We need a small tethered inspection robot for drains and culverts that are half full of water. Our crews have crawlers for dry pipes and nothing for the wet ones. This one has to float and drive itself along, and keep crawling over silt and gravel when the water runs out. The smallest pipe is DN400. It goes in through a 600 mm manhole, and the chamber below can be tight, so keep it under 650 mm long. One person carries it, so 9 kg at most, ready to run.

The operator sits up to 200 m away. He needs a 2 megapixel view with its own light that can go round and round without unwinding and tilt from the horizon to straight up, plus a 3 megapixel view backwards for the way home. I'd like 20 m/min in still water and half an hour of hard driving per outing. Expect sewage, grit and rags. It must be IP68, and survive an hour under 2 m of water if a pipe surcharges.

It will get stuck, and then the crew hauls it out by the tether: allow 300 N, in line or straight up. They'll also yank it upwards by hand with 250 N, and shove or lean on whatever they can grab with 150 N. We'd build about 120 a year, and each should cost us no more than 6,000 euros to make. How it's made, and by whom, is up to you.

**Design reasoning**

## What the pipe and the crew ask

I budget 7.5 kg. The pieces, battery and wires add up to 8.0 kg, so I size loads with 79 N. The hard cases are a DN400 wall, a 300 N tether pull and water on every seal.

## Swimming and crawling with one drive

| Layout | At the brief's limits | Verdict |
|---|---|---|
| Tracks, floats and a propeller | 9 kg needs over 9 litres of float beside the tracks, plus a third drive | too bulky and dear |
| Boat with propellers | stops when the water does | fails on silt |
| Two floating drums with screw flights | float, propeller and crawler in one; two drives | chosen |

The drums turn against each other to go ahead, and at unequal speeds to steer. One is left-handed, the other right-handed.

Each is 110 mm across, with 10 mm flights, and the axes are 240 mm apart. In a DN400 pipe an axis rides 200 − 65 = 135 mm from the pipe's centre and 120 mm to the side, so 62 mm below centre. The handle's top, 159 mm above the axes, still ends about 97 mm above centre.

One drum displaces 2.3 litres in its tube and 0.8 in each taper, 3.9 in all. Fully under, two would carry 7.8 kg, so the hull's belly, 60 mm above the floor, has to carry a share.

The lead is 136 mm in two starts. At 190 rpm that is 25.8 m/min before slip.

## Energy for 200 m

Two loaded drums and the electronics draw 2 × 3.7 + 1 = 8.4 A at 21.6 V. Through 0.35 mm² tether cores, 400 m there and back is 20 Ω, which would lose 168 V. A high-voltage feed adds converters and a shock hazard in a wet pipe. So the robot carries a 5 Ah lithium pack, and a 5 mm tether carries only data.

## Motors inside the floats

A 145 mm gearmotor outside each drum would take the length from about 565 to 710 mm. Shortening the drums by as much instead costs 1.4 litres each. Inside, the motor uses space that is there anyway and warms the shell.

| Axis | Needed | Available |
|---|---|---|
| Drum, on flat ground | 39 N × 0.7 friction × 0.065 m = 1.8 N m | 3 N m rated, 6 peak |
| Pan | bearing and slip-ring friction | 0.025 × 5 = 0.125 N m before losses |
| Tilt | under 0.1 kg at 25 mm: 0.025 N m | 0.025 × 4 = 0.1 N m before losses |

The motor hangs in a tube on a fixed hollow axle at the stern. Its shaft turns the drum through a steel hexagon that floats in an acetal flange, so motor and drum need not line up exactly. A 6804 bearing at the stern locates the drum; a 6001 at the nose floats. Two lip seals at the rear and one at the front run on hardened steel behind labyrinth rings that hold back grit.

## A drum that stays light

The shell is 1 mm aluminium, a tube and two spun cones, welded to thicker end rings and a spoked bulkhead. A second millimetre would add about 0.4 kg a drum and use up nearly all the mass allowance. Faces and seal seats are cut after welding, because welding moves them.

## Forks that let the drum drop out

Four milled arms run from under the hull's flange to open forks. With the fairings and the elbow plug off, one nut and one screw release a drum. Washers lie in 1 mm recesses and lock it in place.

## A hull that holds pressure

The hull is milled from one block, with 2 mm at the floor and thinned walls. A casting would need a tool and still have every seal face and thread cut. I charge the hull to 0.5 bar, more than the 0.2 bar of 2 m of water, so a small leak lets gas out, not water in. The deck lifts with about 28,500 mm² × 0.05 MPa = 1.4 kN, or 90 N on each of 16 screws.

## Looking round without unwinding

A fixed 80 mm dome covers pan and tilt, so neither needs a moving seal. Pan passes 14 circuits through an 18-way slip ring; tilt covers 90 degrees between stops. Geared steppers with home sensors cost less than servos with encoders. A foam ring round the lens keeps the lamp's reflection out of the picture.

## Pulling by the tether

A swinging tail takes the pull in line with its pivots, so the plug carries none. In its bar, 150 N × 39.5 mm = 5.9 N m on 80 mm³ across a screw hole is 74 MPa. The bar hangs 18 mm below the pull, so at each end 150 N × 18 mm = 2.7 N m passes through two M3 screws, 6 mm apart. With its share of the pull, one of them carries about 525 N, or 105 MPa in shear. In an upward pull a rear arm sees 150 N × 71 mm = 10.7 N m; 384 mm³ at the screw hole gives 28 MPa. Lifted from the stern, the robot hangs nose down, some 12 degrees off upright, and shows the manhole about 370 × 260 mm.

## What each piece is made of

| Pieces | Material | Process, and what it asks |
|---|---|---|
| Hull, deck, hatch, arms, pan base, cradle, gauge frame, tail links, anchor | 6061-T6 | milled; corners to suit the cutter |
| Collar, caps, axles, end rings, pods, bezels, motor tubes and plates, spindle, spacers | 6061-T6 | turned; key fits cut in one chucking |
| Drum tubes, tail bar; handle | 6061-T6 | sawn; bent soft, then aged |
| Cones; flights | 5052-H32 | spun; wound on edge |
| Bulkheads, fenders, trays, slip ring plate | 5052-H32 | laser, some bent |
| Nose pins, seal sleeves | 420 stainless | turned, hardened, ground without lead |
| Drive hubs, tail stubs, trunnions | 316 stainless | turned |
| Wheels; pinions | acetal; brass | hobbed |
| Drive flanges, labyrinth rings, button guard | acetal | turned |
| Fairings, yoke, shroud, lens funnel | PA12 | printed from powder; no mould to repay at 120 a year |
| Gauge window; pad and light seal | PC; foam | routed; laser |
| Circuit boards | FR4 | etched and assembled |

Gearmotors, steppers, bearings, seals, dome, cameras, modem, connectors and battery are bought.

## Wires past turning parts

Each motor cable leaves the stern through a sealed socket, follows the rear arm and enters the hollow axle, which stands still. Only the camera head needs a slip ring.

## Building and servicing

Weld and finish the drums, close them round their drives and leak-test each. Fit boards, lamps and sockets to the hull, then arms and drums, camera head, battery tray and deck. Fairings, tail, battery and hatch come last. The pack lifts out behind the handle, and a stern socket charges it with the hull shut.

## Check against the brief

The model that follows still can't crawl through a dry DN400 pipe, and its release waits for the buyer's answer to the question at the end.

| Target | Verdict |
|---|---|
| DN400 | met for fit: 370 mm wide, seated as worked out above |
| 600 mm manhole | met nose down: about 450 mm across the diagonal |
| Under 650 mm long | met: about 565 mm |
| 9 kg | met: 8.0 kg |
| Floats | met by displacement: 11.4 litres for 8.0 kg; trim to be tested |
| Crawls on silt and gravel | to be tested; missed in a dry DN400 pipe, ahead and in reverse |
| 20 m/min in still water | to be tested: 25.8 before slip, so slip may take 22%; thrust and drag must be worked out first, and more slip calls for higher flights or a longer lead |
| 200 m | to be tested on the data link |
| Half an hour of hard driving | met for charge with a fresh pack: 5 Ah / 8.4 A = 36 min; half an hour takes 4.2 Ah, so a pack that has aged below 84% must be replaced; motor heat to be tested |
| Views and light | met: 2 MP with endless pan and 0 to 90 degrees of tilt; 3 MP astern |
| IP68, 2 m for an hour | to be tested |
| Sewage, grit, rags | to be tested; flight ends run out so that rags slide off |
| 300 N on the tether | met in the tail's bar: 74 MPa, where 6061-T6 yields at 240; its stainless screws see 105 MPa of shear and bear 0.58 × 450 = 260 in class A4-70, which the model doesn't name yet and the order must |
| 250 N upwards | met: 250 × 136 / 4 = 8.5 N m, 50 of 240 MPa in the handle |
| 150 N shoves | handle met even with all of it on one leg: 150 N × 68 mm = 10.2 N m, 60 of 240 MPa, and 1.7 kN on an M4 screw that yields at 3.9 kN in class A4-70; fenders, fairings, tail and dome to be tested. On a fender, prying at an ear's tip puts 150 N × 51 mm / 4 mm = 1.9 kN on the screws; a single M3 yields at 2.3 kN in that class, so these need it too |
| 120 a year | met: none of our own pieces needs a mould |
| 6,000 euros | not costed; parts and hours must be priced before release; served by printed fairings, open-loop steppers and shared drum parts |

Two weak spots remain. In a dry DN400 pipe the drums touch 63 degrees up the wall. They clear silt up to 200 − 62 − 65 = 73 mm deep, and get hardly any thrust either way from the bare wall. Reversing drags them down into it, and above a friction of cot 63° ≈ 0.5 they wedge at any torque. The controller stops after 3 s of stall and the tether hauls the robot out. And flights only 10 mm high push weakly afloat, so the robot suits slack water or a run downstream, not a strong current.

A question to the buyer: may a run in a DN400 pipe end where the water does, and the crew haul the robot home by the tether, with 79 N / cos 63° × 0.7 = 122 N plus the tether's own drag? If not, drums alone won't do, and the layout must be chosen anew, with driven wheels or tracks: closer drums would squeeze out the belly that helps to float the robot, and still find hardly any thrust on bare wall.

design.py (build123d, millimetres) builds the pieces and their assembly, and ends with product, the parts list, where each made piece names the folder of its shop programs. Its other words: bodies: what moves as one, the first standing still; joins: how the copies of a body hold; joints: a tree, each at 0 in the pose drawn; holds_by: the pair that keeps a setting, or hand, or load; stops: copies that meet at the end of a range; couples: gears, screws, belts and cables; order: each copy with the way it comes from, and how far; show: about six seconds of the product at work; yearly: how many are made in a year; spec: the ratings, loads, sizes and flows of such a product; drives: what moves each axis; tools: tool points with their payload; harnesses: wires and cables with their ends, holds and runs, cut to length. Part 1 of 4:

FILE: design.py
"""Amphibious twin-screw pipe inspection robot. The nose points to -x, the left side is -y."""
import math
from dataclasses import dataclass
from functools import cache

from build123d import *


UP, DOWN, FORE, AFT, LEFT, RIGHT = (0, 0, 1), (0, 0, -1), (-1, 0, 0), (1, 0, 0), (0, -1, 0), (0, 1, 0)
SIDES = (-1, 1)  # left, right
STANDING = (Align.CENTER, Align.CENTER, Align.MIN)
COARSE = {2: 0.4, 3: 0.5, 4: 0.7, 5: 0.8, 6: 1}
PRESS, PLASTIC_PRESS = 0.02, 0.05  # interference of pins and outer rings, in metal and in nylon
SLIDE, LEAD_IN = 0.01, 0.4  # clearance of a journal in its inner ring (g6); chamfer of a seat's mouth
POCKET_R = 3.5  # corners that a 6 mm cutter leaves
FINE = 1  # pitch of sockets, pods, bezels, valves and axle nut
GROOVES = {2: (2.6, 1.5), 2.62: (3.6, 2)}  # O-ring cord: width and depth of its groove
THIN_CORD, THICK_CORD = GROOVES
BEARINGS = {"6804": (20, 32, 7), "6001": (12, 28, 8), "6803": (17, 26, 5), "684": (4, 9, 4)}  # bore, outside, width

# Drums. Their pieces are drawn along z, measured from the middle of the drum.
DRUM_Y, DRUM_Z = 120, 65
CORE_D, FLIGHT_D, END_D = 110, 130, 83
STRAIGHT, SHELL_END, CAP_END = 120, 221, 225
LEAD, STARTS, FLIGHT_H = 136, 2, (FLIGHT_D - CORE_D) / 2
FLIGHT_T, FLIGHT_TOE, WELD_GAP = 2, 2, 0.1  # the strip, the height that it runs out to, and its fit on the shell
FLIGHT_BENDS = [(320, (CORE_D + FLIGHT_H) / 2 + WELD_GAP), (60, 58.8), (60, 57.4), (60, 54.5), (60, 50.6)]  # angle and radius, from the middle down the taper
CREST_X = {-1: -14, 1: -33}  # where a flight crosses the top of each drum
SHELL_WALL, SHOULDER_R, SHELL_MOUTH = 1, 3.6, 50
END_RING_D, END_RING_LIP, END_RING_L, END_RING_PROUD = 68, 74, 9.5, 0.5
END_RING_CORE, END_RING_LUG, END_RING_RELIEF = 58, 7, 7  # it is milled away between the lugs of its screws
CAP_D, CAP_SPIGOT, CAP_PCD = 82, SHELL_MOUTH - 0.06, 61.5  # spigot and screws
MAZE_D, MAZE_Z, MAZE_GAP, TEST_PORT_R = 44, 221.5, 0.5, 19.5  # labyrinth recess in each cap
END_GAP = 1.5  # between the drum and what stands still
MAZE_FACE = MAZE_Z + END_GAP
BULKHEAD_T, FLANGE_D, FLANGE_T, FLANGE_PILOT, FLANGE_L, FLANGE_PCD = 3, 46, 4, 28, 14, 37  # the drive flange passes the drum's mouth
BULKHEAD_Z = -STRAIGHT - BULKHEAD_T / 2  # its rim backs the front seam
SPOKES, SPOKE_START, SPOKE_W = 4, 45, 5  # the bulkhead has one behind each screw of the flange, and a rim as wide
HEX, HEX_PLAY, FLANGE_PLAY = 17, 0.1, 0.3  # across flats of drive hub and axle end; play in the fork and in the drive flange
HUB_Z, HUB_L, HUB_SCREW = -125, 16, 12
MOTOR_Z, MOTOR_D, GEARBOX_L, MOTOR_L = -99, 42, 45, 100  # far enough forward to float level
MOTOR_SHAFT, MOTOR_PILOT, MOTOR_PCD, KEY_W, KEY_TO = 8, 25, 35, 3, 5.4  # 42 mm planetary flange
MOTOR_PLATE_T, TUBE_D, TUBE_WALL, TUBE_SEAT, TUBE_ENDS = 9, 44.45, 1.1, 42.4, (MOTOR_Z - 7, 188)  # 1 3/4 inch tube, close on the motor, whose heat it spreads
TUBE_SCREW_Z = (TUBE_ENDS[0] + 4, TUBE_ENDS[1] - 4)
REAR_BEARING_Z, REAR_SEAL_Z, FRONT_BEARING_Z, FRONT_SEAL_Z, SEAL_W = 196.5, 207, 205.5, 214, 7
SLEEVE_D, REAR_SEAL_D, PIN_D, NOSE_SEAL_D = 25, 35, 12, 30  # lands and seats of the DIN 3760 seals
AXLE_START, AXLE_THREAD, AXLE_END = 180, 240, 248
AXLE_NUT_D, AXLE_NUT_AF, AXLE_NUT_T = 20, 24, 5
PIN_SHANK_D, PIN_FLATS = 14, 12  # the fork holds the nose pin by its flats while its screw is turned
FAIRING_X, FAIRING_D, NOSE_L = CAP_END + END_GAP, 80, 53.5
TAIL_L, FAIRING_WALL = 57, 1.8

# Arms
ARM_Y, ARM_Z, ARM_W, ARM_H, ARM_PLATE = 67.5, 128, 14, 16, 20  # 0.5 clear of the hull's wall
EYE_IN, EYE_OUT, EYE_AF = 229, 241, 30  # the eye is an open fork, out of which the drum drops
FORK_TIP, FORK_SCREW, FORK_RECESS = 12, 11.8, 1
FORK_WASHERS = {-1: (17, 6.4, 3), 1: (28, 20.1, 2)}  # DIN 7349 and DIN 988; each lies in a recess, and so locks the drum in its fork
EYE_X = (EYE_IN + EYE_OUT) / 2
ARM_DROP = math.hypot(DRUM_Y - ARM_Y, ARM_Z - DRUM_Z)
ARM_SLOPE = math.degrees(math.atan2(ARM_Z - DRUM_Z, DRUM_Y - ARM_Y))
ARM_BEND_OUT, ARM_BEND_IN = 34, 20
FOOT_X = {-1: 73, 1: 97}  # middle of the front and the rear foot
FOOT_Y, FOOT_L, FOOT_SCREW, FOOT_DOWEL = 69, 46, 17, 7
DOWEL_D, DOWEL_SLOT = 4, 5  # one dowel of a foot places it in a reamed hole of the hull, the other aligns it in a slot

# Hull and deck
BOW_X, BOW_HALF, SHOULDER_X, STERN_X, DECK_HALF = -132, 27, -98, 131, 75
BOW_ANGLE = math.degrees(math.atan2(SHOULDER_X - BOW_X, DECK_HALF - BOW_HALF))
KEEL_Z, FLOOR_Z, RIB_Z, HAUNCH_Z, LEDGE_Z, FLANGE_Z, RIM_Z, DECK_Z = 60, 62, 69, 96, 108, 136, 144, 150
DECK_T = DECK_Z - RIM_Z
TUB, ROOM, RIM_SEAL = (-110, 60, 124, 7.5), (-104.5, 57, 118, 12.5), (-118, 61, 121.5, 9)  # bow, half width, stern, set-back from the deck's cheeks
BELLY_HALF, WELL_HALF, HAUNCH_R, WELL_R, ROOM_R, KEEL_CHAMFER = 50, 48, 8.5, 11, 7, 2
RIB_X, RIB_W = (-55, 70), 9
SIDE_BAY_X, SIDE_BAY_L, SIDE_BAY_STEPS = (-28, 42), 52, ((58, LEDGE_Z), (53, 102))  # half width and floor of the pockets that thin walls and haunches to 2
DECK_POCKET, DECK_POCKET_X, DECK_RIB_W = 3, (-102, 2), 11  # under the collar
DECK_CHAMFER = 0.8
DECK_SCREWS = [(x, s * y) for s in SIDES for x, y in ((-100, 63), (-73, 70), (-38, 70), (24, 70), (59, 70), (97, 70), (126, 68))] + [(126, -30), (126, 8)]
HATCH_X, HATCH_L, HATCH_W = 48, 92, 140
HATCH_T, HATCH_POCKET, HATCH_SCREW_L = 11, 9, 16  # the deep rim keeps the seal squeezed between the screws
OPENING_L, OPENING_W, OPENING_R, OPENING_LAND = 77, 114, 6.5, 3.2
BATTERY_KEY = 4.5  # a tongue in the opening runs in the battery's groove, so the pack can't enter with its poles reversed
THUMB_SCREWS = [(s * 36, s * 65) for s in SIDES]
HATCH_SCREWS = [(0, s * 65) for s in SIDES]
HANDLE_X, HANDLE_Y, HANDLE_D, HANDLE_LEG, HANDLE_R, HANDLE_TURN = -7, 68, 12, 35, 25, 70
HANDLE_CROWN = (HANDLE_Y - HANDLE_R) / math.cos(math.radians(HANDLE_TURN)) + HANDLE_R
FENDER_X, FENDER_L, FENDER_T, FENDER_R, FENDER_DROOP = 21.5, 219, 3, 3, 20
FENDER_LEG, FENDER_TOP, FENDER_EAR = 10, 20, 25  # flat lengths: screwed flange, level part, drooping ears
SCALLOP_R, SCALLOP_LAND, FENDER_CORNER = 88, 13, 6
FENDER_SCREWS, FENDER_SCREW_Z = (-48, -16, 16, 48), 140
GAUGE_AT, GAUGE_L, GAUGE_W, GAUGE_T = (113, 40), 24, 48, 3
GAUGE_SCREWS = [(a * 9.5, b * 21) for a in SIDES for b in (-1, 0, 1)]
GAUGE_SLOT, GAUGE_SEAL = (5, 26), (10.4, 33, 5)
GAUGE_SIGHT = (8, 30, 3)
PANE, PANE_T, PANE_PLAY, REBATE_DEPTH = (14, 37, 2), 1.5, 0.5, 1.6  # the pane floats on its O-ring, and the frame seats on the deck
BUTTON_AT, GUARD_D, GUARD_H, GUARD_FLOOR, BUTTON_SEAL_D = (112, -51), 28, 10.5, 6.5, 19
BUTTON_AF, GUARD_WELL = 14, 21  # the well takes a socket spanner
BUTTON_D, BUTTON_PITCH, BUTTON_THREAD_L, BUTTON_L, PLUNGER_D, BUTTON_TRAVEL = 12, 0.75, 12, 18, 9, 1.5  # 12 mm panel switch

# Pods and sockets in bow and stern
BOW_POD_Y, BOW_POD_Z = 32, 118  # a socket spanner passes between the pods and under the flange
STERN_POD_Y, STERN_POD_Z, POD_AF, POD_STEM, POD_SEAT, POD_RIM = 21, 121, 24, 7, 3, 8
LAMP_BORE, CAMERA_BORE, POD_RECESS, GLASS_T, REAR_CAMERA_L = 9, 12.2, 1.15, 2, 20
MOTOR_SOCKET_Y, MOTOR_SOCKET_Z, TETHER_SOCKET_Z, VALVE_Z = 46, 115, 74, 103
SERVICE_Y, SERVICE_Z = 26, 96  # charging socket on the left, relief valve on the right
SOCKET_TAIL, MOTOR_PLUG_L, TETHER_PLUG_L = 7, 36, 26
SOCKET_FLANGE_D, SOCKET_AF, FLANGE_GROOVE_D, FLANGE_GROOVE = 18.6, 17, 15.8, 1.15  # an O-ring 12 x 1.5 lies in the flange of each socket and of the button
ELBOW_Z, ELBOW_BACK, ELBOW_L = 24, 31, 32  # M12 elbow, 28 from its mouth to its back

# Camera head
PAN_X, TILT_Z = -68, 174
COLLAR_D, COLLAR_TOP_D, COLLAR_H, DOME_D = 128, 108, 13, 80
DOME_WALL, DOME_FLANGE_D, DOME_FLANGE_T, COLLAR_PCD, COLLAR_SEAL_D = 2.5, 90, 3, 97, 112
COLLAR_SCREW_START, COLLAR_POCKET_R, COLLAR_POCKET_ARC, COLLAR_POCKET = 30, 50, 42, 10  # pockets lie between its screws and inside its seal
MODULE, PINION_TEETH, PAN_TEETH, TILT_TEETH, BACKLASH = 0.6, 18, 90, 72, 0.06
PAN_CENTRES, TILT_CENTRES = (MODULE * (PINION_TEETH + teeth) / 2 for teeth in (PAN_TEETH, TILT_TEETH))
PINION_HUB, PINION_L, PINION_OFF, PAN_WHEEL_T, TILT_WHEEL_T = 4, 8, 4.5, 4, 3
BASE_TOP, BASE_T, BASE_HUB_D, BASE_HUB_Z, PAN_SPACER_T = 128, 4, 38, 110, 3
BASE_SCREWS = [(a * 7, b * 51) for a in SIDES for b in SIDES]
PAN_WHEEL_Z, YOKE_Z, YOKE_T, SPINDLE_PILOT, YOKE_SCREW_Y = 133, 137, 3, 12, 13
RING_PLATE_T, RING_PLATE_PCD, RING_PCD, RING_ENDS = 2, 32, 18, (101, 131)  # slip ring
STEPPER_D, STEPPER_L, STEPPER_EARS, STEPPER_BOSS = 15, 22, 10, 6
TILT_MOTOR_ANGLE, TILT_MOTOR_Y = 40, 7  # ahead of straight down
CAMERA_W, CAMERA_FRONT, CAMERA_BACK, LENS_D, LENS_FACE, CAMERA_SCREW = 20, -8, 8, 14, -25, 7.2
HOOD_FACE, HEAD_LAMP_SIZE, HEAD_LED_Y, HEAD_LAMP_TAB = -32, (36, CAMERA_W), 15.5, (12, 7)
LIGHT_SEAL_D, LIGHT_SEAL_BORE, LIGHT_SEAL_T, FUNNEL_MOUTH = 22, 17, 2, 33.6  # the foam runs 0.2 from the dome, and keeps the lamp off the part that the lens looks through
CRADLE_HALF, CRADLE_T, CRADLE_WEB, EAR_IN, EAR_OUT, STOP_R, TILT_WHEEL_SCREW = 16, 15, 3, 22, 27, 8.5, 6.5
PAN_INDEX_R, TILT_INDEX_R, SENSOR_SCREW, SENSOR_END, SENSOR_T = 22.5, 8, 6, 9, 4  # home: a hole in the white pan wheel, and the cradle's rear edge at half tilt
SHROUD_D, SHROUD_WALL, SHROUD_Z, SHROUD_SCREW_Z, SHROUD_SLOT = 70, 1.5, 138.5, 142, (38, 24)
TILT_RANGE = 90

# Trays, boards and battery
BATTERY_VOLTS, LAMP_AMPS, HEAD_LAMP_AMPS, CHARGE_AMPS = 21.6, 0.33, 0.15, 2
DRUM_AMPS, DRUM_PEAK_AMPS, DRUM_FUSE, MAIN_FUSE = 3.7, 7.4, 10, 20  # 3 and 6 N m at 0.81 N m/A
BATTERY_AMPS = 2 * DRUM_AMPS + 1
TRAY_T, STANDOFF_L, BOARD_T = 1.5, 6, 1.6
BOARD_Z = RIB_Z + STANDOFF_L
TRAY_SCREWS = [(x, s * 12) for x in RIB_X for s in SIDES]
MAIN_AT, MAIN_SIZE = (-52, 0), (88, 84)
MODEM_AT, MODEM_SIZE, MODEM_H = (13, 0), (34, 70), 7
DRIVE_AT, DRIVE_SIZE = [(71, s * 23) for s in SIDES], (74, 44)
TRAY_WINDOWS = {-80: (36, 62), -30: (36, 62), MODEM_AT[0]: (36, 48), 54: (20, 76), 87: (20, 76)}  # along the board tray
BOARD_INSET, BOARD_R = 4.5, 3
LAMP_BOARD_D = 15
GAUGE_BOARD_AT, GAUGE_BOARD_SIZE, GAUGE_BOARD_SCREWS, GAUGE_WASHER_T = (105, 39), (22, 30), [(-7.5, -11.5), (-7.5, 11.5)], 1
BATTERY_PLAY, BATTERY_LIP, BATTERY_LIP_W = 0.5, RIM_Z - LEDGE_Z - 2 * TRAY_T - 1, 76  # the lips carry the deck's opening down to the tray
BATTERY_SIZE = (OPENING_L - 2 * BATTERY_PLAY, OPENING_W - 2 * BATTERY_PLAY, 45)
BATTERY_TRAY_SCREWS = [(a * 43, b * 51) for a in SIDES for b in SIDES]
BATTERY_WINDOW, BATTERY_WINDOW_Y = (54, 34), 29
CONTACT_SCREW_X, PAD_SIZE = 14, (14, 96, 6)

# Tail
TAIL_X, TAIL_REACH, TAIL_RANGE, LINK_IN, LINK_T, PIVOT_D, TAIL_STOP_R = 185, 38, 90, 44, 6, 8, 12.5
STUB_X = (0, -TAIL_STOP_R)  # on each arm one stub is the pivot and one the stop
BAR_W, BAR_H, BAR_SCREW_Z, BAR_DROP = 8, 12, 3, 18  # the bar hangs below the rear camera's line of sight
ANCHOR_FRONT, ANCHOR_BACK, ANCHOR_W, ANCHOR_SCREW_Y = 14, 24, 18, 4.5  # the tether pulls in line with the pivot
TETHER_D = 5


@dataclass
class Holes:
    """Like holes: their mouths, the way that these face, and how the holes are made (drill, flat, ream or tap)."""
    kind: str
    d: float
    depth: float
    spots: list
    out: tuple = UP
    through: bool = True
    sink: float = 0
    fine: float = 0

    @property
    def pitch(self):
        return self.fine or COARSE[self.d]

    @property
    def core(self):
        return round(self.d - self.pitch, 2) if self.kind == "tap" else round(self.d - 0.2, 1) if self.kind == "ream" else self.d

    @property
    def core_depth(self):
        return self.depth + (1.6 * self.pitch if self.kind == "tap" and not self.through else 0)


def facing(at, out):
    """A place whose z axis points along out."""
    return Plane(origin=at, z_dir=out).location


def polar(r, angle):
    return r * math.cos(math.radians(angle)), r * math.sin(math.radians(angle))


def circle_of(count, pcd, start=0):
    return [polar(pcd / 2, start + 360 * k / count) for k in range(count)]


def level(spots, z, about=(0, 0)):
    return [(about[0] + x, about[1] + y, z) for x, y in spots]


def corners(size):
    return [(a * (size[0] / 2 - BOARD_INSET), b * (size[1] / 2 - BOARD_INSET)) for a in SIDES for b in SIDES]


def sink(d):
    """Countersink for an ISO 10642 head."""
    return 2.24 * d


def half_section(outside, bore=None):
    """Half the section of a round piece, from (diameter, z) along its outside and its bore; a third number rounds that corner."""
    bore = bore or [(0, outside[0][1]), (0, outside[-1][1])]
    with BuildSketch(Plane.XZ) as half:
        Polygon(*[(p[0] / 2, p[1]) for p in [*outside, *reversed(bore)]], align=None)
        for d, z, radius in (p for p in outside if len(p) == 3):
            fillet(half.vertices().sort_by_distance((d / 2, z))[0], radius)
    return half.sketch


def turned(outside, bore=None):
    with BuildPart() as piece:
        revolve(half_section(outside, bore), Axis.Z)
    return piece.part


def ring(d, bore, length, z=0):
    return turned([(d, z), (d, z + length)], [(bore, z), (bore, z + length)])


def cut_holes(*table):
    """Cuts rows of a hole table into the piece that is being built."""
    for row in table:
        wall = [(row.d, -row.depth), *([(row.d, (row.d - row.sink) / 2), (row.sink, 0)] if row.sink else [(row.d, 0)])]
        if row.core_depth > row.depth:
            wall = [(row.core, -row.core_depth), (row.core, -row.depth), *wall]
        hole = turned(wall)
        with Locations(*[facing(spot, row.out) for spot in row.spots]):
            add(hole, mode=Mode.SUBTRACT)


def rounded(length, width, radius, at=(0, 0)):
    with BuildSketch() as shape:
        with Locations(at):
            RectangleRounded(length, width, radius)
    return shape.sketch


def disc(d, at=(0, 0)):
    with BuildSketch() as shape:
        with Locations(at):
            Circle(d / 2)
    return shape.sketch


def groove(path, cord):
    """The plan of an O-ring's groove along the rim of a sketch."""
    rim, half = path.face().outer_wire(), GROOVES[cord][0] / 2
    return Face(Wire(rim.offset_2d(half).edges())) - Face(Wire(rim.offset_2d(-half).edges()))


# ---------------------------------------------------------------- hull and deck
def hull_plan(bow, half, stern, set_back, bow_r, stern_r):
    """The outline of the deck, or one that runs inside it."""
    slope = math.tan(math.radians(BOW_ANGLE))
    stem = BOW_X - BOW_HALF * slope + set_back * math.hypot(1, slope)  # where the cheeks would meet
    with BuildSketch() as plan:
        Polygon((stem, 0), (stem + half * slope, -half), (stern, -half), (stern, half), (stem + half * slope, half), align=None)
        split(bisect_by=Plane.YZ.offset(bow))
        fillet(plan.vertices().filter_by(lambda v: v.X < 0), bow_r)
        fillet(plan.vertices().filter_by(lambda v: v.X > 0), stern_r)
    return plan.sketch


def battery_plan(play):
    """The deck's opening with its tongue, or the pack that passes it with play."""
    with BuildSketch() as plan:
        RectangleRounded(OPENING_L - 2 * play, OPENING_W - 2 * play, OPENING_R - play)
        with Locations((OPENING_L / 2, 0)):
            Circle(BATTERY_KEY + play, mode=Mode.SUBTRACT)
        fillet(plan.vertices().group_by(Axis.X)[-1].sort_by(lambda v: abs(v.Y))[:2], OPENING_R - play)
    return plan.sketch


DECK_PLAN = hull_plan(BOW_X, DECK_HALF, STERN_X, 0, 6, 3)
RIM_SEAL_PATH = hull_plan(*RIM_SEAL, 14.5, 10.5)
HATCH_SEAL_PATH = rounded(OPENING_L + 2 * OPENING_LAND, OPENING_W + 2 * OPENING_LAND, OPENING_R + OPENING_LAND, (HATCH_X, 0))
GAUGE_SEAL_PATH = rounded(*GAUGE_SEAL, GAUGE_AT)
DECK_SEAL_PATHS = [HATCH_SEAL_PATH, GAUGE_SEAL_PATH, disc(COLLAR_SEAL_D, (PAN_X, 0)), disc(BUTTON_SEAL_D, BUTTON_AT)]

TRANSOM_X = TUB[2]
LAMP_SEATS = [  # three shine straight ahead between the arms, and one astern
    *(Plane((TUB[0], y, BOW_POD_Z), RIGHT, FORE) for y in (-BOW_POD_Y, 0, BOW_POD_Y)),
    Plane((TRANSOM_X, -STERN_POD_Y, STERN_POD_Z), RIGHT, AFT)]
CAMERA_SEAT = Plane((TRANSOM_X, STERN_POD_Y, STERN_POD_Z), RIGHT, AFT)
POD_SEATS = [*LAMP_SEATS, CAMERA_SEAT]
MOTOR_SOCKETS = [Plane((TRANSOM_X, s * MOTOR_SOCKET_Y, MOTOR_SOCKET_Z), RIGHT, AFT) for s in SIDES]
TETHER_SOCKET = Plane((TRANSOM_X, 0, TETHER_SOCKET_Z), RIGHT, AFT)
CHARGE_SOCKET, RELIEF_SEAT = (Plane((TRANSOM_X, s * SERVICE_Y, SERVICE_Z), RIGHT, AFT) for s in SIDES)
ARM_SCREWS = [(end * FOOT_X[end] + a * FOOT_SCREW, s * FOOT_Y) for s in SIDES for end in SIDES for a in SIDES]
ARM_DOWELS = [(end * FOOT_X[end] + a * FOOT_DOWEL, s * FOOT_Y) for s in SIDES for end in SIDES for a in SIDES]
DOWEL_HOLES, DOWEL_SLOTS = ARM_DOWELS[::2], ARM_DOWELS[1::2]
ARM_SCREW_SEAT = 5.2
HULL_TOP_HOLES = [
    Holes("tap", 3, RIM_Z - FLANGE_Z, level(DECK_SCREWS, RIM_Z)),
    Holes("drill", 5.5, RIM_Z - FLANGE_Z, level(ARM_SCREWS, RIM_Z)),
    Holes("flat", 9, ARM_SCREW_SEAT, level(ARM_SCREWS, RIM_Z), through=False),
    Holes("ream", DOWEL_D, RIM_Z - FLANGE_Z, level(DOWEL_HOLES, RIM_Z)),
    Holes("tap", 3, 6, level(BASE_SCREWS, LEDGE_Z, (PAN_X, 0)) + level(BATTERY_TRAY_SCREWS, LEDGE_Z, (HATCH_X, 0)), through=False),
    Holes("tap", 3, 6, level(TRAY_SCREWS, RIB_Z), through=False)]
HULL_WALL_HOLES = [
    *[Holes("tap", 16, 8, [seat.origin], seat.z_dir, sink=20, fine=FINE) for seat in POD_SEATS],
    Holes("tap", 12, 8, [seat.origin for seat in (*MOTOR_SOCKETS, TETHER_SOCKET, CHARGE_SOCKET)], AFT, fine=FINE),  # M12 x 1 panel sockets
    Holes("tap", 10, 8, [RELIEF_SEAT.origin], AFT, fine=FINE),
    Holes("tap", 8, 8, [(TRANSOM_X, 0, VALVE_Z)], AFT, fine=FINE),
    *[Holes("tap", 3, 7, [(FENDER_X + x, s * DECK_HALF, FENDER_SCREW_Z) for x in FENDER_SCREWS], (0, s, 0), through=False) for s in SIDES]]


def side_bays(half):
    with BuildSketch() as bays:
        with Locations(*[(x, 0) for x in SIDE_BAY_X]):
            RectangleRounded(SIDE_BAY_L, 2 * half, WELL_R)
    return bays.sketch


def dowel_slots():
    with BuildSketch() as slots:
        with Locations(*DOWEL_SLOTS):
            SlotOverall(DOWEL_SLOT, DOWEL_D + 2 * SLIDE)
    return slots.sketch


@cache
def hull_blank():
    with BuildPart() as hull:
        extrude(Pos(0, 0, KEEL_Z) * hull_plan(*TUB, 6, 4), FLANGE_Z - KEEL_Z)
        with BuildSketch(Plane.YZ) as haunches:  # room for the flights
            Polygon((BELLY_HALF, 0), (DECK_HALF, 0), (DECK_HALF, HAUNCH_Z + DECK_HALF - BELLY_HALF), (BELLY_HALF, HAUNCH_Z), align=None)
            fillet(haunches.vertices().sort_by_distance((BELLY_HALF, HAUNCH_Z))[0], HAUNCH_R)
            mirror(about=Plane.YZ)
        extrude(amount=STERN_X, both=True, mode=Mode.SUBTRACT)
        chamfer(hull.edges().group_by(Axis.Z)[0], KEEL_CHAMFER)
        extrude(Pos(0, 0, FLANGE_Z) * DECK_PLAN, RIM_Z - FLANGE_Z)
        extrude(Pos(0, 0, LEDGE_Z) * hull_plan(*ROOM, WELL_R, ROOM_R), RIM_Z - LEDGE_Z, mode=Mode.SUBTRACT)
        extrude(Pos(PAN_X, 0, YOKE_Z) * disc(DOME_D), RIM_Z - YOKE_Z, mode=Mode.SUBTRACT)  # room for the turning head
        well = hull_plan(ROOM[0], WELL_HALF, ROOM[2], 0, WELL_R, WELL_R)
        extrude(Pos(0, 0, RIB_Z) * well, LEDGE_Z - RIB_Z, mode=Mode.SUBTRACT)
        with BuildSketch(Plane.XY.offset(FLOOR_Z)) as bays:
            add(well)
            with Locations(*[(x, 0) for x in RIB_X]):
                Rectangle(RIB_W, 2 * DECK_HALF, mode=Mode.SUBTRACT)
            fillet(bays.vertices().filter_by(lambda v: min(abs(v.X - x) for x in RIB_X) < RIB_W), WELL_R)
        extrude(amount=RIB_Z - FLOOR_Z, mode=Mode.SUBTRACT)
        for half, floor in SIDE_BAY_STEPS:
            extrude(Pos(0, 0, floor) * side_bays(half), RIM_Z - floor, mode=Mode.SUBTRACT)
        extrude(Pos(0, 0, FLANGE_Z) * dowel_slots(), RIM_Z - FLANGE_Z, mode=Mode.SUBTRACT)
        extrude(Pos(0, 0, RIM_Z) * groove(RIM_SEAL_PATH, THICK_CORD), GROOVES[THICK_CORD][1], DOWN, mode=Mode.SUBTRACT)
    return hull.part


def make_hull():
    with BuildPart() as hull:
        add(hull_blank())
        cut_holes(*HULL_TOP_HOLES, *HULL_WALL_HOLES)
    return hull.part


COLLAR_SCREWS = circle_of(6, COLLAR_PCD, COLLAR_SCREW_START)
HANDLE_FEET = [(HANDLE_X, s * HANDLE_Y) for s in SIDES]
DECK_HOLES = [
    Holes("drill", 3.4, DECK_T, level(DECK_SCREWS, DECK_T), sink=sink(3)),
    Holes("tap", 3, DECK_T, level(THUMB_SCREWS + HATCH_SCREWS, DECK_T, (HATCH_X, 0))),
    Holes("tap", 2, 3.8, level(GAUGE_SCREWS, DECK_T, GAUGE_AT), through=False),
    Holes("tap", BUTTON_D, DECK_T, level([BUTTON_AT], DECK_T), fine=BUTTON_PITCH),
    Holes("drill", 3.4, DECK_T, level(COLLAR_SCREWS, 0, (PAN_X, 0)), DOWN, sink=sink(3)),
    Holes("drill", 4.5, DECK_T, level(HANDLE_FEET, 0), DOWN, sink=sink(4)),
    Holes("tap", 2, 4, level(GAUGE_BOARD_SCREWS, 0, GAUGE_BOARD_AT), DOWN, through=False)]


def deck_pocket():
    """It lies inside the hull's seal, and leaves a rib to each of the collar's screws."""
    with BuildSketch() as pocket:
        add(hull_plan(DECK_POCKET_X[0], ROOM[1], DECK_POCKET_X[1], ROOM[3], WELL_R, POCKET_R))
        with Locations((PAN_X, 0)):
            with PolarLocations((COLLAR_PCD + DECK_HALF) / 2, len(COLLAR_SCREWS), COLLAR_SCREW_START):
                SlotCenterToCenter(DECK_HALF, DECK_RIB_W, mode=Mode.SUBTRACT)
        fillet(pocket.vertices(Select.LAST).filter_by(lambda v: math.hypot(v.X - PAN_X, v.Y) > ROOM[1]), POCKET_R)
    return pocket.sketch


@cache
def deck_blank():
    with BuildPart() as deck:
        extrude(DECK_PLAN, DECK_T)
        chamfer(deck.edges().group_by(Axis.Z)[-1], DECK_CHAMFER)
        with BuildSketch():
            with Locations((PAN_X, 0)):
                Circle(DOME_D / 2 - DOME_WALL)
            with Locations((HATCH_X, 0)):
                add(battery_plan(0))
            with Locations(GAUGE_AT):
                SlotOverall(GAUGE_SLOT[1], GAUGE_SLOT[0], rotation=90)
        extrude(amount=DECK_T, mode=Mode.SUBTRACT)
        extrude(deck_pocket(), DECK_POCKET, UP, mode=Mode.SUBTRACT)
        for path in DECK_SEAL_PATHS:
            extrude(Pos(0, 0, DECK_T) * groove(path, THIN_CORD), GROOVES[THIN_CORD][1], DOWN, mode=Mode.SUBTRACT)
    return deck.part


def make_deck():
    with BuildPart() as deck:
        add(deck_blank())
        cut_holes(*DECK_HOLES)
    return deck.part


HATCH_HOLES = [Holes("drill", 3.4, HATCH_T, level(THUMB_SCREWS + HATCH_SCREWS, 0), DOWN)]


def hatch_blank():
    with BuildPart() as hatch:
        extrude(rounded(HATCH_L, HATCH_W, 4), HATCH_T)
        chamfer(hatch.edges().group_by(Axis.Z)[-1], DECK_CHAMFER)
        extrude(rounded(OPENING_L, OPENING_W, OPENING_R), HATCH_POCKET, mode=Mode.SUBTRACT)
    return hatch.part


def make_hatch():
    with BuildPart() as hatch:
        add(hatch_blank())
        cut_holes(*HATCH_HOLES)
    return hatch.part


HANDLE_HOLES = [Holes("tap", 4, 12, [(0, s * HANDLE_Y, 0) for s in SIDES], DOWN, through=False)]


def make_handle():
    with BuildPart() as handle:
        with BuildLine(Plane.YZ) as bow:
            Line((HANDLE_Y, 0), (HANDLE_Y, HANDLE_LEG))
            CenterArc((HANDLE_Y - HANDLE_R, HANDLE_LEG), HANDLE_R, 0, HANDLE_TURN)
            CenterArc((0, HANDLE_LEG - polar(HANDLE_CROWN - HANDLE_R, HANDLE_TURN)[1]), HANDLE_CROWN, HANDLE_TURN, 180 - 2 * HANDLE_TURN)
            CenterArc((HANDLE_R - HANDLE_Y, HANDLE_LEG), HANDLE_R, 180 - HANDLE_TURN, HANDLE_TURN)
            Line((-HANDLE_Y, HANDLE_LEG), (-HANDLE_Y, 0))
        sweep(disc(HANDLE_D, (0, HANDLE_Y)), bow.line)
        cut_holes(*HANDLE_HOLES)
    return handle.part


def fender_outline(start, end, ear):
    """A fender's plan, laid flat: y is measured from the hull's side to the tip of the ears, and start to end of it is kept."""
    with BuildSketch() as outline:
        Rectangle(FENDER_L, 2 * ear)
        fillet(outline.vertices(), FENDER_CORNER)
        with Locations((0, SCALLOP_LAND + SCALLOP_R)):
            Circle(SCALLOP_R, mode=Mode.SUBTRACT)
        fillet(outline.vertices().group_by(Axis.Y)[-1].sort_by(lambda v: abs(v.X))[:2], FENDER_CORNER)
        with Locations((0, (start + end) / 2)):
            Rectangle(FENDER_L, end - start, mode=Mode.INTERSECT)
    return outline.sketch


BEND_K = 0.38
FENDER_KNEE = FENDER_T + FENDER_R + FENDER_TOP
FENDER_DROOP_ARC = math.radians(FENDER_DROOP) * (FENDER_R + BEND_K * FENDER_T)
FENDER_TIP = FENDER_KNEE + FENDER_DROOP_ARC + FENDER_EAR
FENDER_HOLES = Holes("drill", 3.4, FENDER_T, [(x, 0, FENDER_SCREW_Z - DECK_Z) for x in FENDER_SCREWS], LEFT)


def bend_section(centre, radius, thickness, start, angle):
    with BuildSketch() as bend:
        with BuildLine():
            inner, outer = CenterArc(centre, radius, start, angle), CenterArc(centre, radius + thickness, start, angle)
            Line(inner @ 0, outer @ 0)
            Line(inner @ 1, outer @ 1)
        make_face()
    return bend.sketch


def make_fender():
    outer, root = FENDER_R + FENDER_T, FENDER_KNEE + FENDER_DROOP_ARC
    ears = Pos(0, FENDER_KNEE, -outer) * Rot(-FENDER_DROOP, 0, 0) * Pos(0, -root, FENDER_R)
    with BuildPart() as fender:
        extrude(Plane.YZ * bend_section((FENDER_KNEE, -outer), FENDER_R, FENDER_T, 90 - FENDER_DROOP, FENDER_DROOP), FENDER_L / 2, both=True)
        extrude(disc(2 * SCALLOP_R, (0, SCALLOP_LAND + SCALLOP_R)), -outer, mode=Mode.SUBTRACT)
        extrude(ears * fender_outline(root, FENDER_TIP, FENDER_TIP), FENDER_T)
        extrude(fender_outline(outer, FENDER_KNEE, FENDER_TIP), -FENDER_T)
        extrude(Plane.YZ * bend_section((outer, -outer), FENDER_R, FENDER_T, 90, 90), FENDER_L / 2, both=True)
        with Locations((0, FENDER_T / 2, -outer - FENDER_LEG / 2)):
            Box(FENDER_L, FENDER_T, FENDER_LEG)
        cut_holes(FENDER_HOLES)
    return fender.part


def make_gauge_window():
    with BuildPart() as window:
        extrude(rounded(*PANE), PANE_T)
    return window.part


GAUGE_FRAME_HOLES = [Holes("drill", 2.2, GAUGE_T, level(GAUGE_SCREWS, 0), DOWN)]


def gauge_frame_blank():
    length, width, corner = PANE
    with BuildPart() as frame:
        extrude(rounded(GAUGE_L, GAUGE_W, 3), GAUGE_T)
        extrude(rounded(*GAUGE_SIGHT), GAUGE_T, mode=Mode.SUBTRACT)
        chamfer(frame.faces().sort_by(Axis.Z)[-1].inner_wires()[0].edges(), DECK_CHAMFER)
        extrude(rounded(length + 2 * PANE_PLAY, width + 2 * PANE_PLAY, corner + PANE_PLAY), REBATE_DEPTH, mode=Mode.SUBTRACT)
    return frame.part


def make_gauge_frame():
    with BuildPart() as frame:
        add(gauge_frame_blank())
        cut_holes(*GAUGE_FRAME_HOLES)
    return frame.part


GUARD = ([(GUARD_D, 0), (GUARD_D, GUARD_H - 1.5), (GUARD_D - 3, GUARD_H)], [(BUTTON_D + 0.2, 0), (BUTTON_D + 0.2, GUARD_FLOOR), (GUARD_WELL, GUARD_FLOOR), (GUARD_WELL + 2, GUARD_H)])


def make_button_guard():
    with BuildPart() as guard:
        revolve(half_section(*GUARD), Axis.Z)
    return guard.part


def pod_profile(bore):
    """M16 x 1 stem, hexagon, M22 x 1 nose."""
    return ([(14.6, -POD_STEM), (16, 0.7 - POD_STEM), (16, 0), (28, 0), (28, POD_SEAT), (20.6, POD_SEAT), (20.6, POD_SEAT + 2), (22, POD_SEAT + 2), (22, POD_RIM - 0.5), (21, POD_RIM)],
            [(bore, -POD_STEM), (bore, POD_SEAT), (15.4, POD_SEAT), (15.4, POD_RIM - POD_RECESS), (19.2, POD_RIM - POD_RECESS), (19.2, POD_RIM)])


def pod(bore):
    with BuildPart() as piece:
        revolve(half_section(*pod_profile(bore)), Axis.Z)
        with BuildSketch():
            RegularPolygon(POD_AF / 2, 6, major_radius=False)
        extrude(amount=POD_RIM, both=True, mode=Mode.INTERSECT)
    return piece.part


def make_lamp_pod():
    return pod(LAMP_BORE)


def make_camera_pod():
    return pod(CAMERA_BORE)


BEZEL_AF, BEZEL_START, GLASS_TOP = 25, POD_SEAT + 1, POD_RIM + GLASS_T
BEZEL = ([(29, BEZEL_START), (29, GLASS_TOP - 1), (24.4, GLASS_TOP + 1.3)],
         [(22, BEZEL_START), (22, POD_RIM), (22.3, POD_RIM), (22.3, GLASS_TOP), (16, GLASS_TOP), (16, GLASS_TOP + 0.4), (17.8, GLASS_TOP + 1.3)])


def make_bezel():
    with BuildPart() as bezel:
        revolve(half_section(*BEZEL), Axis.Z)
        with BuildSketch():
            RegularPolygon(BEZEL_AF / 2, 6, major_radius=False)
        extrude(amount=2 * GLASS_TOP, mode=Mode.INTERSECT)
    return bezel.part


STANDOFFS = [spot[:2] for at, size in ((MAIN_AT, MAIN_SIZE), (MODEM_AT, MODEM_SIZE), *((at, DRIVE_SIZE) for at in DRIVE_AT)) for spot in level(corners(size), 0, at)]


def make_board_tray():
    with BuildPart() as tray:
        extrude(hull_plan(ROOM[0] + 1.5, WELL_HALF - 1, 110, 0, WELL_R, 5), TRAY_T)
        with BuildSketch():
            for x, size in TRAY_WINDOWS.items():
                with Locations((x, 0)):
                    RectangleRounded(*size, 6)
            with Locations(*STANDOFFS):
                Circle(2.1)
            with Locations(*TRAY_SCREWS):
                Circle(1.7)
        extrude(amount=TRAY_T, mode=Mode.SUBTRACT)
    return tray.part


TRAY_KNEE = BATTERY_SIZE[0] / 2 + BATTERY_PLAY - TRAY_T  # where the lips begin to bend
CONTACT_SCREWS = [(s * CONTACT_SCREW_X, 0) for s in SIDES]


def battery_tray_floor():
    with BuildSketch() as floor:
        RectangleRounded(96, BATTERY_SIZE[1], 2)
        with Locations(*[(s * (TRAY_KNEE + 8), 0) for s in SIDES]):
            RectangleRounded(20, BATTERY_LIP_W + 14, 2, mode=Mode.SUBTRACT)
        Rectangle(2 * TRAY_KNEE, BATTERY_LIP_W)
        RectangleRounded(18, 8, 1, mode=Mode.SUBTRACT)
        with Locations(*[(0, s * BATTERY_WINDOW_Y) for s in SIDES]):
            RectangleRounded(*BATTERY_WINDOW, 6, mode=Mode.SUBTRACT)
        with Locations(*BATTERY_TRAY_SCREWS, *CONTACT_SCREWS):
            Circle(1.7, mode=Mode.SUBTRACT)
    return floor.sketch


def make_battery_tray():
    with BuildPart() as tray:
        extrude(Plane.XZ * bend_section((TRAY_KNEE, 2 * TRAY_T), TRAY_T, TRAY_T, -90, 90), BATTERY_LIP_W / 2, both=True)
        with Locations((TRAY_KNEE + 1.5 * TRAY_T, 0, 2 * TRAY_T)):
            Box(TRAY_T, BATTERY_LIP_W, BATTERY_LIP, align=STANDING)
        mirror(about=Plane.YZ)
        extrude(battery_tray_floor(), TRAY_T)
    return tray.part


def make_battery_pad():
    with BuildPart() as pad:
        extrude(rounded(*PAD_SIZE[:2], 3), PAD_SIZE[2])
    return pad.part


def bare_board(size, screws, hole):
    with BuildPart() as board:
        extrude(rounded(*size, BOARD_R), BOARD_T)
        with Locations(*screws):
            Hole(hole / 2)
    return board.part


def make_main_board():
    return bare_board(MAIN_SIZE, corners(MAIN_SIZE), 3.2)


def make_drive_board():
    return bare_board(DRIVE_SIZE, corners(DRIVE_SIZE), 3.2)


def make_gauge_board():
    return bare_board(GAUGE_BOARD_SIZE, GAUGE_BOARD_SCREWS, 2.2)


def make_lamp_board():
    with BuildPart() as board:
        extrude(disc(LAMP_BOARD_D), BOARD_T)
    return board.part


def head_lamp_outline():
    """A plate round the lens, with a tab for its socket above the cradle."""
    with BuildSketch() as outline:
        Rectangle(*HEAD_LAMP_SIZE)
        with Locations((0, (HEAD_LAMP_SIZE[1] + HEAD_LAMP_TAB[1]) / 2)):
            Rectangle(*HEAD_LAMP_TAB)
        fillet(outline.vertices(), 2)
        Circle(LENS_D / 2 + 0.25, mode=Mode.SUBTRACT)
    return outline.sketch


def make_head_lamp_board():
    with BuildPart() as board:
        extrude(head_lamp_outline(), BOARD_T)
    return board.part


# ---------------------------------------------------------------- arms and fairings
# An arm lies in the slanted plane through its bar and the drum's axis: x runs along the bar, y down to the drum.
UPRIGHT = Rot(ARM_SLOPE, 0, 0)  # the deck's directions, seen from the arm
FORK_SLOTS = {-1: (PIN_FLATS + HEX_PLAY, (PIN_SHANK_D + HEX_PLAY) / 2, 3.2),  # width, depth past the axis and corner radius, for the flats of pin and axle
              1: (HEX + HEX_PLAY, (AXLE_NUT_D + HEX_PLAY) / 2, 4.2)}


@cache
def arm_end_view(play=0):
    half, eye = ARM_PLATE / 2 + play, EYE_AF / 2 + play
    edge = [(-half, half), (ARM_PLATE / 2 + ARM_BEND_IN, half), (ARM_DROP - FORK_TIP, eye), (ARM_DROP + FORK_TIP + play, eye)]
    with BuildSketch() as view:
        Polygon(*[(y, -z) for y, z in edge], *reversed(edge), align=None)
    return view.sketch


@cache
def arm_blank(end, hand=1):
    start, half, run_out = FOOT_X[end] - FOOT_L / 2, ARM_PLATE / 2, 22
    with BuildPart() as arm:
        with BuildSketch() as bent:
            Polygon((start, -half), (EYE_OUT, -half), (EYE_OUT, 2 * ARM_DROP), (EYE_IN, 2 * ARM_DROP), (EYE_IN, half), (start, half), align=None)
            fillet(bent.vertices().sort_by_distance((EYE_OUT, -half))[0], ARM_BEND_OUT)
            fillet(bent.vertices().sort_by_distance((EYE_IN, half))[0], ARM_BEND_IN)
        extrude(amount=EYE_AF, both=True)
        extrude(Plane.YZ * arm_end_view(), EYE_OUT + 1, mode=Mode.INTERSECT)
        for view, size in ((Plane.XY, ARM_W), (Plane(Rot(-90, 0, 0)), ARM_H)):  # the bar's upright and level faces run out into the bend
            with BuildSketch(Plane(UPRIGHT * view.location)) as bar:
                far = EYE_IN - 1
                Polygon((0, -size / 2), (2 * far, -size / 2), (2 * far, far), (far, far), (far, size / 2), (0, size / 2), align=None)
                fillet(bar.vertices().sort_by_distance((far, size / 2))[0], run_out)
            extrude(amount=EYE_OUT, both=True, mode=Mode.INTERSECT)
        width, reach, corner = FORK_SLOTS[end]
        with BuildSketch(Plane.YZ.offset(EYE_OUT)):
            with Locations((ARM_DROP - reach, 0)):
                RectangleRounded(EYE_AF, width, corner, align=(Align.MIN, Align.CENTER))
        extrude(amount=EYE_IN - EYE_OUT, mode=Mode.SUBTRACT)
        extrude(Plane.YZ.offset(EYE_OUT) * disc(FORK_WASHERS[end][0] + HEX_PLAY, (ARM_DROP, 0)), -FORK_RECESS, mode=Mode.SUBTRACT)
        if hand < 0:
            mirror(about=Plane.XY, mode=Mode.REPLACE)
    return arm.part


def arm_holes(end, hand):
    def seen(x, y, z):
        p = (UPRIGHT * Pos(x, y, z)).position
        return p.X, p.Y, hand * p.Z

    foot = lambda reach: [seen(FOOT_X[end] + a * reach, FOOT_Y - ARM_Y, ARM_H / 2) for a in SIDES]
    table = [Holes("tap", 5, 10.5, foot(FOOT_SCREW), seen(*UP), through=False),
             Holes("ream", DOWEL_D - PRESS, 7, foot(FOOT_DOWEL), seen(*UP), through=False),
             Holes("tap", 3, 8, [(EYE_X, ARM_DROP + FORK_TIP, s * FORK_SCREW) for s in SIDES], RIGHT, through=False)]
    if end > 0:
        table.append(Holes("drill", 5.1, ARM_W, [seen(TAIL_X + x, ARM_W / 2, 0) for x in STUB_X], seen(*RIGHT)))
    return table


def arm(end, hand):
    with BuildPart() as piece:
        add(arm_blank(end, hand))
        cut_holes(*arm_holes(end, hand))
    return piece.part


def make_front_left_arm():
    return arm(-1, 1)


def make_front_right_arm():
    return arm(-1, -1)


def make_rear_left_arm():
    return arm(1, -1)


def make_rear_right_arm():
    return arm(1, 1)


FAIRING_SEAT, NUT_ROOM = FORK_TIP + 3, FORK_WASHERS[1][0] / 2 + 0.5  # the seat of its screws, and the radius that clears the axle's washer


def ogive(length, belly, tip_r, wall=0):
    r = FAIRING_D / 2 - wall
    with BuildSketch() as half:
        with BuildLine():
            RadiusArc((0, length - 1.1 * wall), (r, 0), belly - wall)
            mirror(about=Plane.YZ)
            Line((-r, 0), (r, 0))
        make_face()
        fillet(half.vertices().sort_by(Axis.Y)[-1], tip_r - wall)
        Rectangle(FAIRING_D, 4 * length, align=(Align.MIN, Align.CENTER), mode=Mode.INTERSECT)
    return Plane.XZ * half.sketch


def fairing(shape, plug_slot):
    """A hollow cone that slides over an arm's fork, whose leg lies toward -x. It floods and drains through the slot."""
    start, end = EYE_IN - FAIRING_X + 0.5, EYE_OUT - FAIRING_X
    with BuildPart() as cone:
        revolve(ogive(*shape), Axis.Z)
        revolve(ogive(*shape, FAIRING_WALL), Axis.Z, mode=Mode.SUBTRACT)
        with BuildSketch(Plane.XY.offset(start)):
            add(Pos(-ARM_DROP, 0) * arm_end_view(2.3))
            Circle(NUT_ROOM + FAIRING_WALL)
            with Locations(*[(0, s * FORK_SCREW) for s in SIDES]):
                Rectangle(FAIRING_D, 9.4, align=(Align.MIN, Align.CENTER))
        extrude(amount=end - start + 2)
        revolve(ogive(*shape), Axis.Z, mode=Mode.INTERSECT)
        extrude(Pos(-ARM_DROP, 0) * arm_end_view(0.25), end + 0.25, mode=Mode.SUBTRACT)
        with Locations(*[(FORK_TIP, s * FORK_SCREW, start) for s in SIDES]):
            Box(1, 6, end - start + 1, align=(Align.MIN, Align.CENTER, Align.MIN))  # the pads that the screws draw onto the prongs
        Cylinder(NUT_ROOM, end + 3, align=STANDING, mode=Mode.SUBTRACT)
        if plug_slot:
            with BuildSketch(Plane.YZ):
                SlotCenterPoint((0, 0), (0, AXLE_END + ELBOW_Z - FAIRING_X), 14)
            extrude(amount=-FAIRING_D, mode=Mode.SUBTRACT)
        screws = [(FAIRING_D / 2, s * FORK_SCREW, EYE_X - FAIRING_X) for s in SIDES]
        cut_holes(Holes("drill", 3.4, FAIRING_D / 2, screws, AFT), Holes("flat", 6.4, FAIRING_D / 2 - FAIRING_SEAT, screws, AFT))
    return cone.part


def make_nose_fairing():
    return fairing((NOSE_L + 3, 105, 10), False)


def make_tail_fairing():
    return fairing((TAIL_L + 2.5, 64, 22), True)


# ---------------------------------------------------------------- drums and their drives
SHELL_BORE, CONE_END = CORE_D - 2 * SHELL_WALL, SHELL_END - END_RING_PROUD
CAP_SCREWS, FLANGE_SCREWS = circle_of(6, CAP_PCD), circle_of(SPOKES, FLANGE_PCD, SPOKE_START)


def make_drum_tube():
    with BuildPart() as tube:
        with BuildSketch():
            Circle(CORE_D / 2)
            Circle(SHELL_BORE / 2, mode=Mode.SUBTRACT)
        extrude(amount=STRAIGHT, both=True)
    return tube.part


def cone_section(inset):
    """Half the section of a drum's tapered end, or of what lies inset under its skin."""
    r, drop = CORE_D / 2 - inset, (CORE_D - END_D) / 2
    belly = ((SHELL_END - STRAIGHT) ** 2 + drop ** 2) / (2 * drop) - inset
    with BuildSketch(Plane.XZ) as half:
        with Locations((r - belly, STRAIGHT)):
            Circle(belly)
        with Locations((0, STRAIGHT)):
            Rectangle(CORE_D, CONE_END - inset - STRAIGHT, align=Align.MIN, mode=Mode.INTERSECT)
        fillet(half.vertices().group_by(Axis.Y)[-1].sort_by(Axis.X)[-1], SHOULDER_R - inset)
    return half.sketch


def make_drum_cone():
    with BuildPart() as cone:
        revolve(cone_section(0), Axis.Z)
        revolve(cone_section(SHELL_WALL), Axis.Z, mode=Mode.SUBTRACT)
        extrude(disc(END_RING_LIP + WELD_GAP), SHELL_END, mode=Mode.SUBTRACT)
    return cone.part


CAP_SEAL_D, END_RING_Z = SHELL_MOUTH + 2 * GROOVES[THIN_CORD][0], SHELL_END - END_RING_L

END_RING = ([(END_RING_D, END_RING_Z), (END_RING_D, CONE_END - SHELL_WALL), (END_RING_LIP, CONE_END - SHELL_WALL), (END_RING_LIP, SHELL_END)],  # the lip is only 0.5 thicker than the cone that it is welded to
            [(SHELL_MOUTH, END_RING_Z), (SHELL_MOUTH, SHELL_END - GROOVES[THIN_CORD][1]), (CAP_SEAL_D, SHELL_END - GROOVES[THIN_CORD][1]), (CAP_SEAL_D, SHELL_END)])
END_RING_HOLES = [Holes("tap", 3, 6.8, level(CAP_SCREWS, SHELL_END), through=False)]


def end_ring_lugs():
    with BuildSketch() as lugs:
        Circle(END_RING_CORE / 2)
        with PolarLocations(END_RING_D / 2, len(CAP_SCREWS)):
            Rectangle(2 * END_RING_LUG, END_RING_LUG)
        fillet(lugs.vertices().filter_by(lambda v: math.hypot(v.X, v.Y) < CAP_PCD / 2), POCKET_R)
    return lugs.sketch


def make_end_ring():
    with BuildPart() as end_ring:
        revolve(half_section(*END_RING), Axis.Z)
        with BuildSketch(Plane.XY.offset(END_RING_Z)):
            Circle(END_RING_LIP / 2)
            add(end_ring_lugs(), mode=Mode.SUBTRACT)
        extrude(amount=END_RING_RELIEF, mode=Mode.SUBTRACT)
        cut_holes(*END_RING_HOLES)
    return end_ring.part


def flight_coils(hand):
    """Where each bend of a flight begins, and last where the flight ends: the origin is the bend's centre, and x points at the strip."""
    places = [Pos()]
    for (angle, radius), (_, following) in zip(FLIGHT_BENDS, [*FLIGHT_BENDS[1:], FLIGHT_BENDS[-1]]):
        places.append(places[-1] * Rot(0, 0, hand * angle) * Pos(radius - following, 0, LEAD * angle / 360))
    return places


def flight_toe(hand):
    """The plane in which a flight runs out, so that rags slide off it."""
    return flight_coils(hand)[-1] * Pos(FLIGHT_BENDS[-1][1] - FLIGHT_H / 2 + FLIGHT_TOE, 0)


def flight(hand):
    """One start from the middle of the drum to its end; hand is 1 for a right-handed screw."""
    with BuildPart() as strip:
        for place, (angle, radius) in zip(flight_coils(hand), FLIGHT_BENDS):
            with BuildSketch(Plane(place * Plane.XZ.location)):
                with Locations((radius, 0)):
                    Rectangle(FLIGHT_H, FLIGHT_T)
            sweep(path=place * Edge.make_helix(LEAD, LEAD * angle / 360, radius, lefthand=hand < 0), is_frenet=True)
        with Locations(flight_toe(hand)):
            Box(FLIGHT_H, CORE_D, LEAD / 4, align=(Align.MIN, Align.CENTER, Align.CENTER), mode=Mode.SUBTRACT)
    return strip.part


def make_left_flight():
    return flight(-1)


def make_right_flight():
    return flight(1)


BULKHEAD_HOLES = [Holes("tap", 3, BULKHEAD_T, level(FLANGE_SCREWS, 0), DOWN)]


def bulkhead_outline():
    with BuildSketch() as windows:
        Circle(SHELL_BORE / 2 - SPOKE_W)
        Circle(FLANGE_D / 2 + 0.5, mode=Mode.SUBTRACT)
        with PolarLocations(CORE_D / 4, SPOKES, SPOKE_START):
            Rectangle(CORE_D / 2, SPOKE_W, mode=Mode.SUBTRACT)
        fillet(windows.edges().filter_by(GeomType.LINE).vertices(), SPOKE_W)
    with BuildSketch() as outline:
        Circle(SHELL_BORE / 2 - WELD_GAP)
        Circle(FLANGE_PILOT / 2, mode=Mode.SUBTRACT)
        add(windows.sketch, mode=Mode.SUBTRACT)
    return outline.sketch


def make_bulkhead():
    with BuildPart() as bulkhead:
        extrude(bulkhead_outline(), BULKHEAD_T)
        cut_holes(*BULKHEAD_HOLES)
    return bulkhead.part


FLANGE_END = FLANGE_L - FLANGE_T
DRIVE_FLANGE = ([(FLANGE_D, -FLANGE_T), (FLANGE_D, 0), (FLANGE_PILOT - 0.15, 0), (FLANGE_PILOT - 0.15, FLANGE_END - 0.8), (FLANGE_PILOT - 1.75, FLANGE_END)],
                [(HEX, -FLANGE_T), (HEX, FLANGE_END - 2), (HEX + 4, FLANGE_END)])
DRIVE_FLANGE_HOLES = [Holes("drill", 3.2, FLANGE_T, level(FLANGE_SCREWS, -FLANGE_T), DOWN)]


def make_drive_flange():
    """The coupling: the steel hub floats in its acetal hexagon. It is renewed through the drum's front mouth."""
    with BuildPart() as flange:
        revolve(half_section(*DRIVE_FLANGE), Axis.Z)
        with BuildSketch():
            RegularPolygon((HEX + FLANGE_PLAY) / 2, 6, major_radius=False, rotation=30)
        extrude(amount=FLANGE_L, both=True, mode=Mode.SUBTRACT)
        cut_holes(*DRIVE_FLANGE_HOLES)
    return flange.part


HUB = ([(16.6, 0), (20, 1.7), (20, HUB_L)], [(MOTOR_SHAFT, 0), (MOTOR_SHAFT, HUB_L)])
HUB_HOLES = [Holes("tap", 4, 6, [(-HEX / 2, 0, HUB_SCREW)], FORE)]


def make_drive_hub():
    with BuildPart() as hub:
        revolve(half_section(*HUB), Axis.Z)
        with BuildSketch():
            RegularPolygon(HEX / 2, 6, major_radius=False, rotation=30)
            Rectangle(KEY_TO, KEY_W, align=(Align.MIN, Align.CENTER), mode=Mode.SUBTRACT)  # DIN 6885 keyway
        extrude(amount=HUB_L, mode=Mode.INTERSECT)
        cut_holes(*HUB_HOLES)
    return hub.part


def radial(kind, d, depth, across, z):
    """Four holes round the motor tube or its spigots."""
    return [Holes(kind, d, depth, [(x, y, z)], (x, y, 0), through=kind != "tap" or z > MOTOR_Z) for x, y in circle_of(4, across)]


TUBE_SPIGOT = TUBE_SEAT - 0.06
MOTOR_SCREWS = circle_of(4, MOTOR_PCD, 45)
MOTOR_PLATE_Z = MOTOR_Z - MOTOR_PLATE_T
MOTOR_PLATE = ([(TUBE_D, MOTOR_PLATE_Z), (TUBE_D, TUBE_ENDS[0]), (TUBE_SPIGOT, TUBE_ENDS[0]), (TUBE_SPIGOT, MOTOR_Z - 0.4), (TUBE_SPIGOT - 0.8, MOTOR_Z)],
               [(21, MOTOR_PLATE_Z), (21, MOTOR_Z - 2.5), (MOTOR_PILOT, MOTOR_Z - 2.5), (MOTOR_PILOT, MOTOR_Z - 0.4), (MOTOR_PILOT + 0.8, MOTOR_Z)])
MOTOR_PLATE_HOLES = [Holes("drill", 4.5, MOTOR_PLATE_T, level(MOTOR_SCREWS, MOTOR_Z)), *radial("tap", 3, 6, TUBE_SPIGOT, TUBE_SCREW_Z[0])]


def make_motor_plate():
    with BuildPart() as plate:
        revolve(half_section(*MOTOR_PLATE), Axis.Z)
        cut_holes(*MOTOR_PLATE_HOLES)
    return plate.part


TUBE_BORE = TUBE_D - 2 * TUBE_WALL
MOTOR_TUBE = ([(TUBE_D, z) for z in TUBE_ENDS],
              [(TUBE_SEAT, TUBE_ENDS[0]), (TUBE_SEAT, TUBE_ENDS[0] + 9), (TUBE_BORE, TUBE_ENDS[0] + 9.5), (TUBE_BORE, TUBE_ENDS[1] - 9.5), (TUBE_SEAT, TUBE_ENDS[1] - 9), (TUBE_SEAT, TUBE_ENDS[1])])
MOTOR_TUBE_HOLES = [row for z in TUBE_SCREW_Z for row in radial("drill", 3.2, 3, TUBE_D, z)]


def make_motor_tube():
    with BuildPart() as tube:
        revolve(half_section(*MOTOR_TUBE), Axis.Z)
        cut_holes(*MOTOR_TUBE_HOLES)
    return tube.part


AXLE_D, SLEEVE_Z = BEARINGS["6804"][0] - SLIDE, REAR_BEARING_Z + BEARINGS["6804"][2]
AXLE_GROOVE_D, AXLE_GROOVE = 17.7, (222, 224)  # for an O-ring 17 x 1.5 under the sleeve
AXLE_FLATS = (EYE_IN - 1, EYE_OUT + 0.5)  # they begin inside the sleeve, so that only the sleeve bears on the fork
AXLE = ([(TUBE_SPIGOT - 0.8, AXLE_START), (TUBE_SPIGOT, AXLE_START + 0.4), (TUBE_SPIGOT, TUBE_ENDS[1]), (TUBE_D, TUBE_ENDS[1]), (TUBE_D, TUBE_ENDS[1] + 2),
         (23, TUBE_ENDS[1] + 4), (23, REAR_BEARING_Z), (AXLE_D, REAR_BEARING_Z),  # seat of the 6804 bearing and the sleeve
         (AXLE_D, AXLE_GROOVE[0]), *[(AXLE_GROOVE_D, z) for z in AXLE_GROOVE], (AXLE_D, AXLE_GROOVE[1]),
         (AXLE_D, AXLE_END - 0.6), (AXLE_D - 1.2, AXLE_END)],  # M20 x 1, which runs out under the washer; the socket seals on the end face
        [(32, AXLE_START), (32, TUBE_ENDS[1] - 1), (13, TUBE_ENDS[1] - 1), (11, TUBE_ENDS[1]), (11, AXLE_END)])
AXLE_HOLES = radial("tap", 3, 6, TUBE_SPIGOT, TUBE_SCREW_Z[1])
AXLE_SOCKET = Holes("tap", 12, 9, [(0, 0, AXLE_END)], fine=FINE)


def beside_flats(across):
    """What is milled away to leave two flats."""
    with BuildSketch() as waste:
        Circle(across)
        Rectangle(3 * across, across, mode=Mode.SUBTRACT)
    return waste.sketch


def make_axle():
    with BuildPart() as axle:
        revolve(half_section(*AXLE), Axis.Z)
        extrude(Pos(0, 0, AXLE_FLATS[0]) * beside_flats(HEX), AXLE_FLATS[1] - AXLE_FLATS[0], mode=Mode.SUBTRACT)
        cut_holes(*AXLE_HOLES, AXLE_SOCKET)
    return axle.part


SLEEVE_BORE = BEARINGS["6804"][0] + 0.02
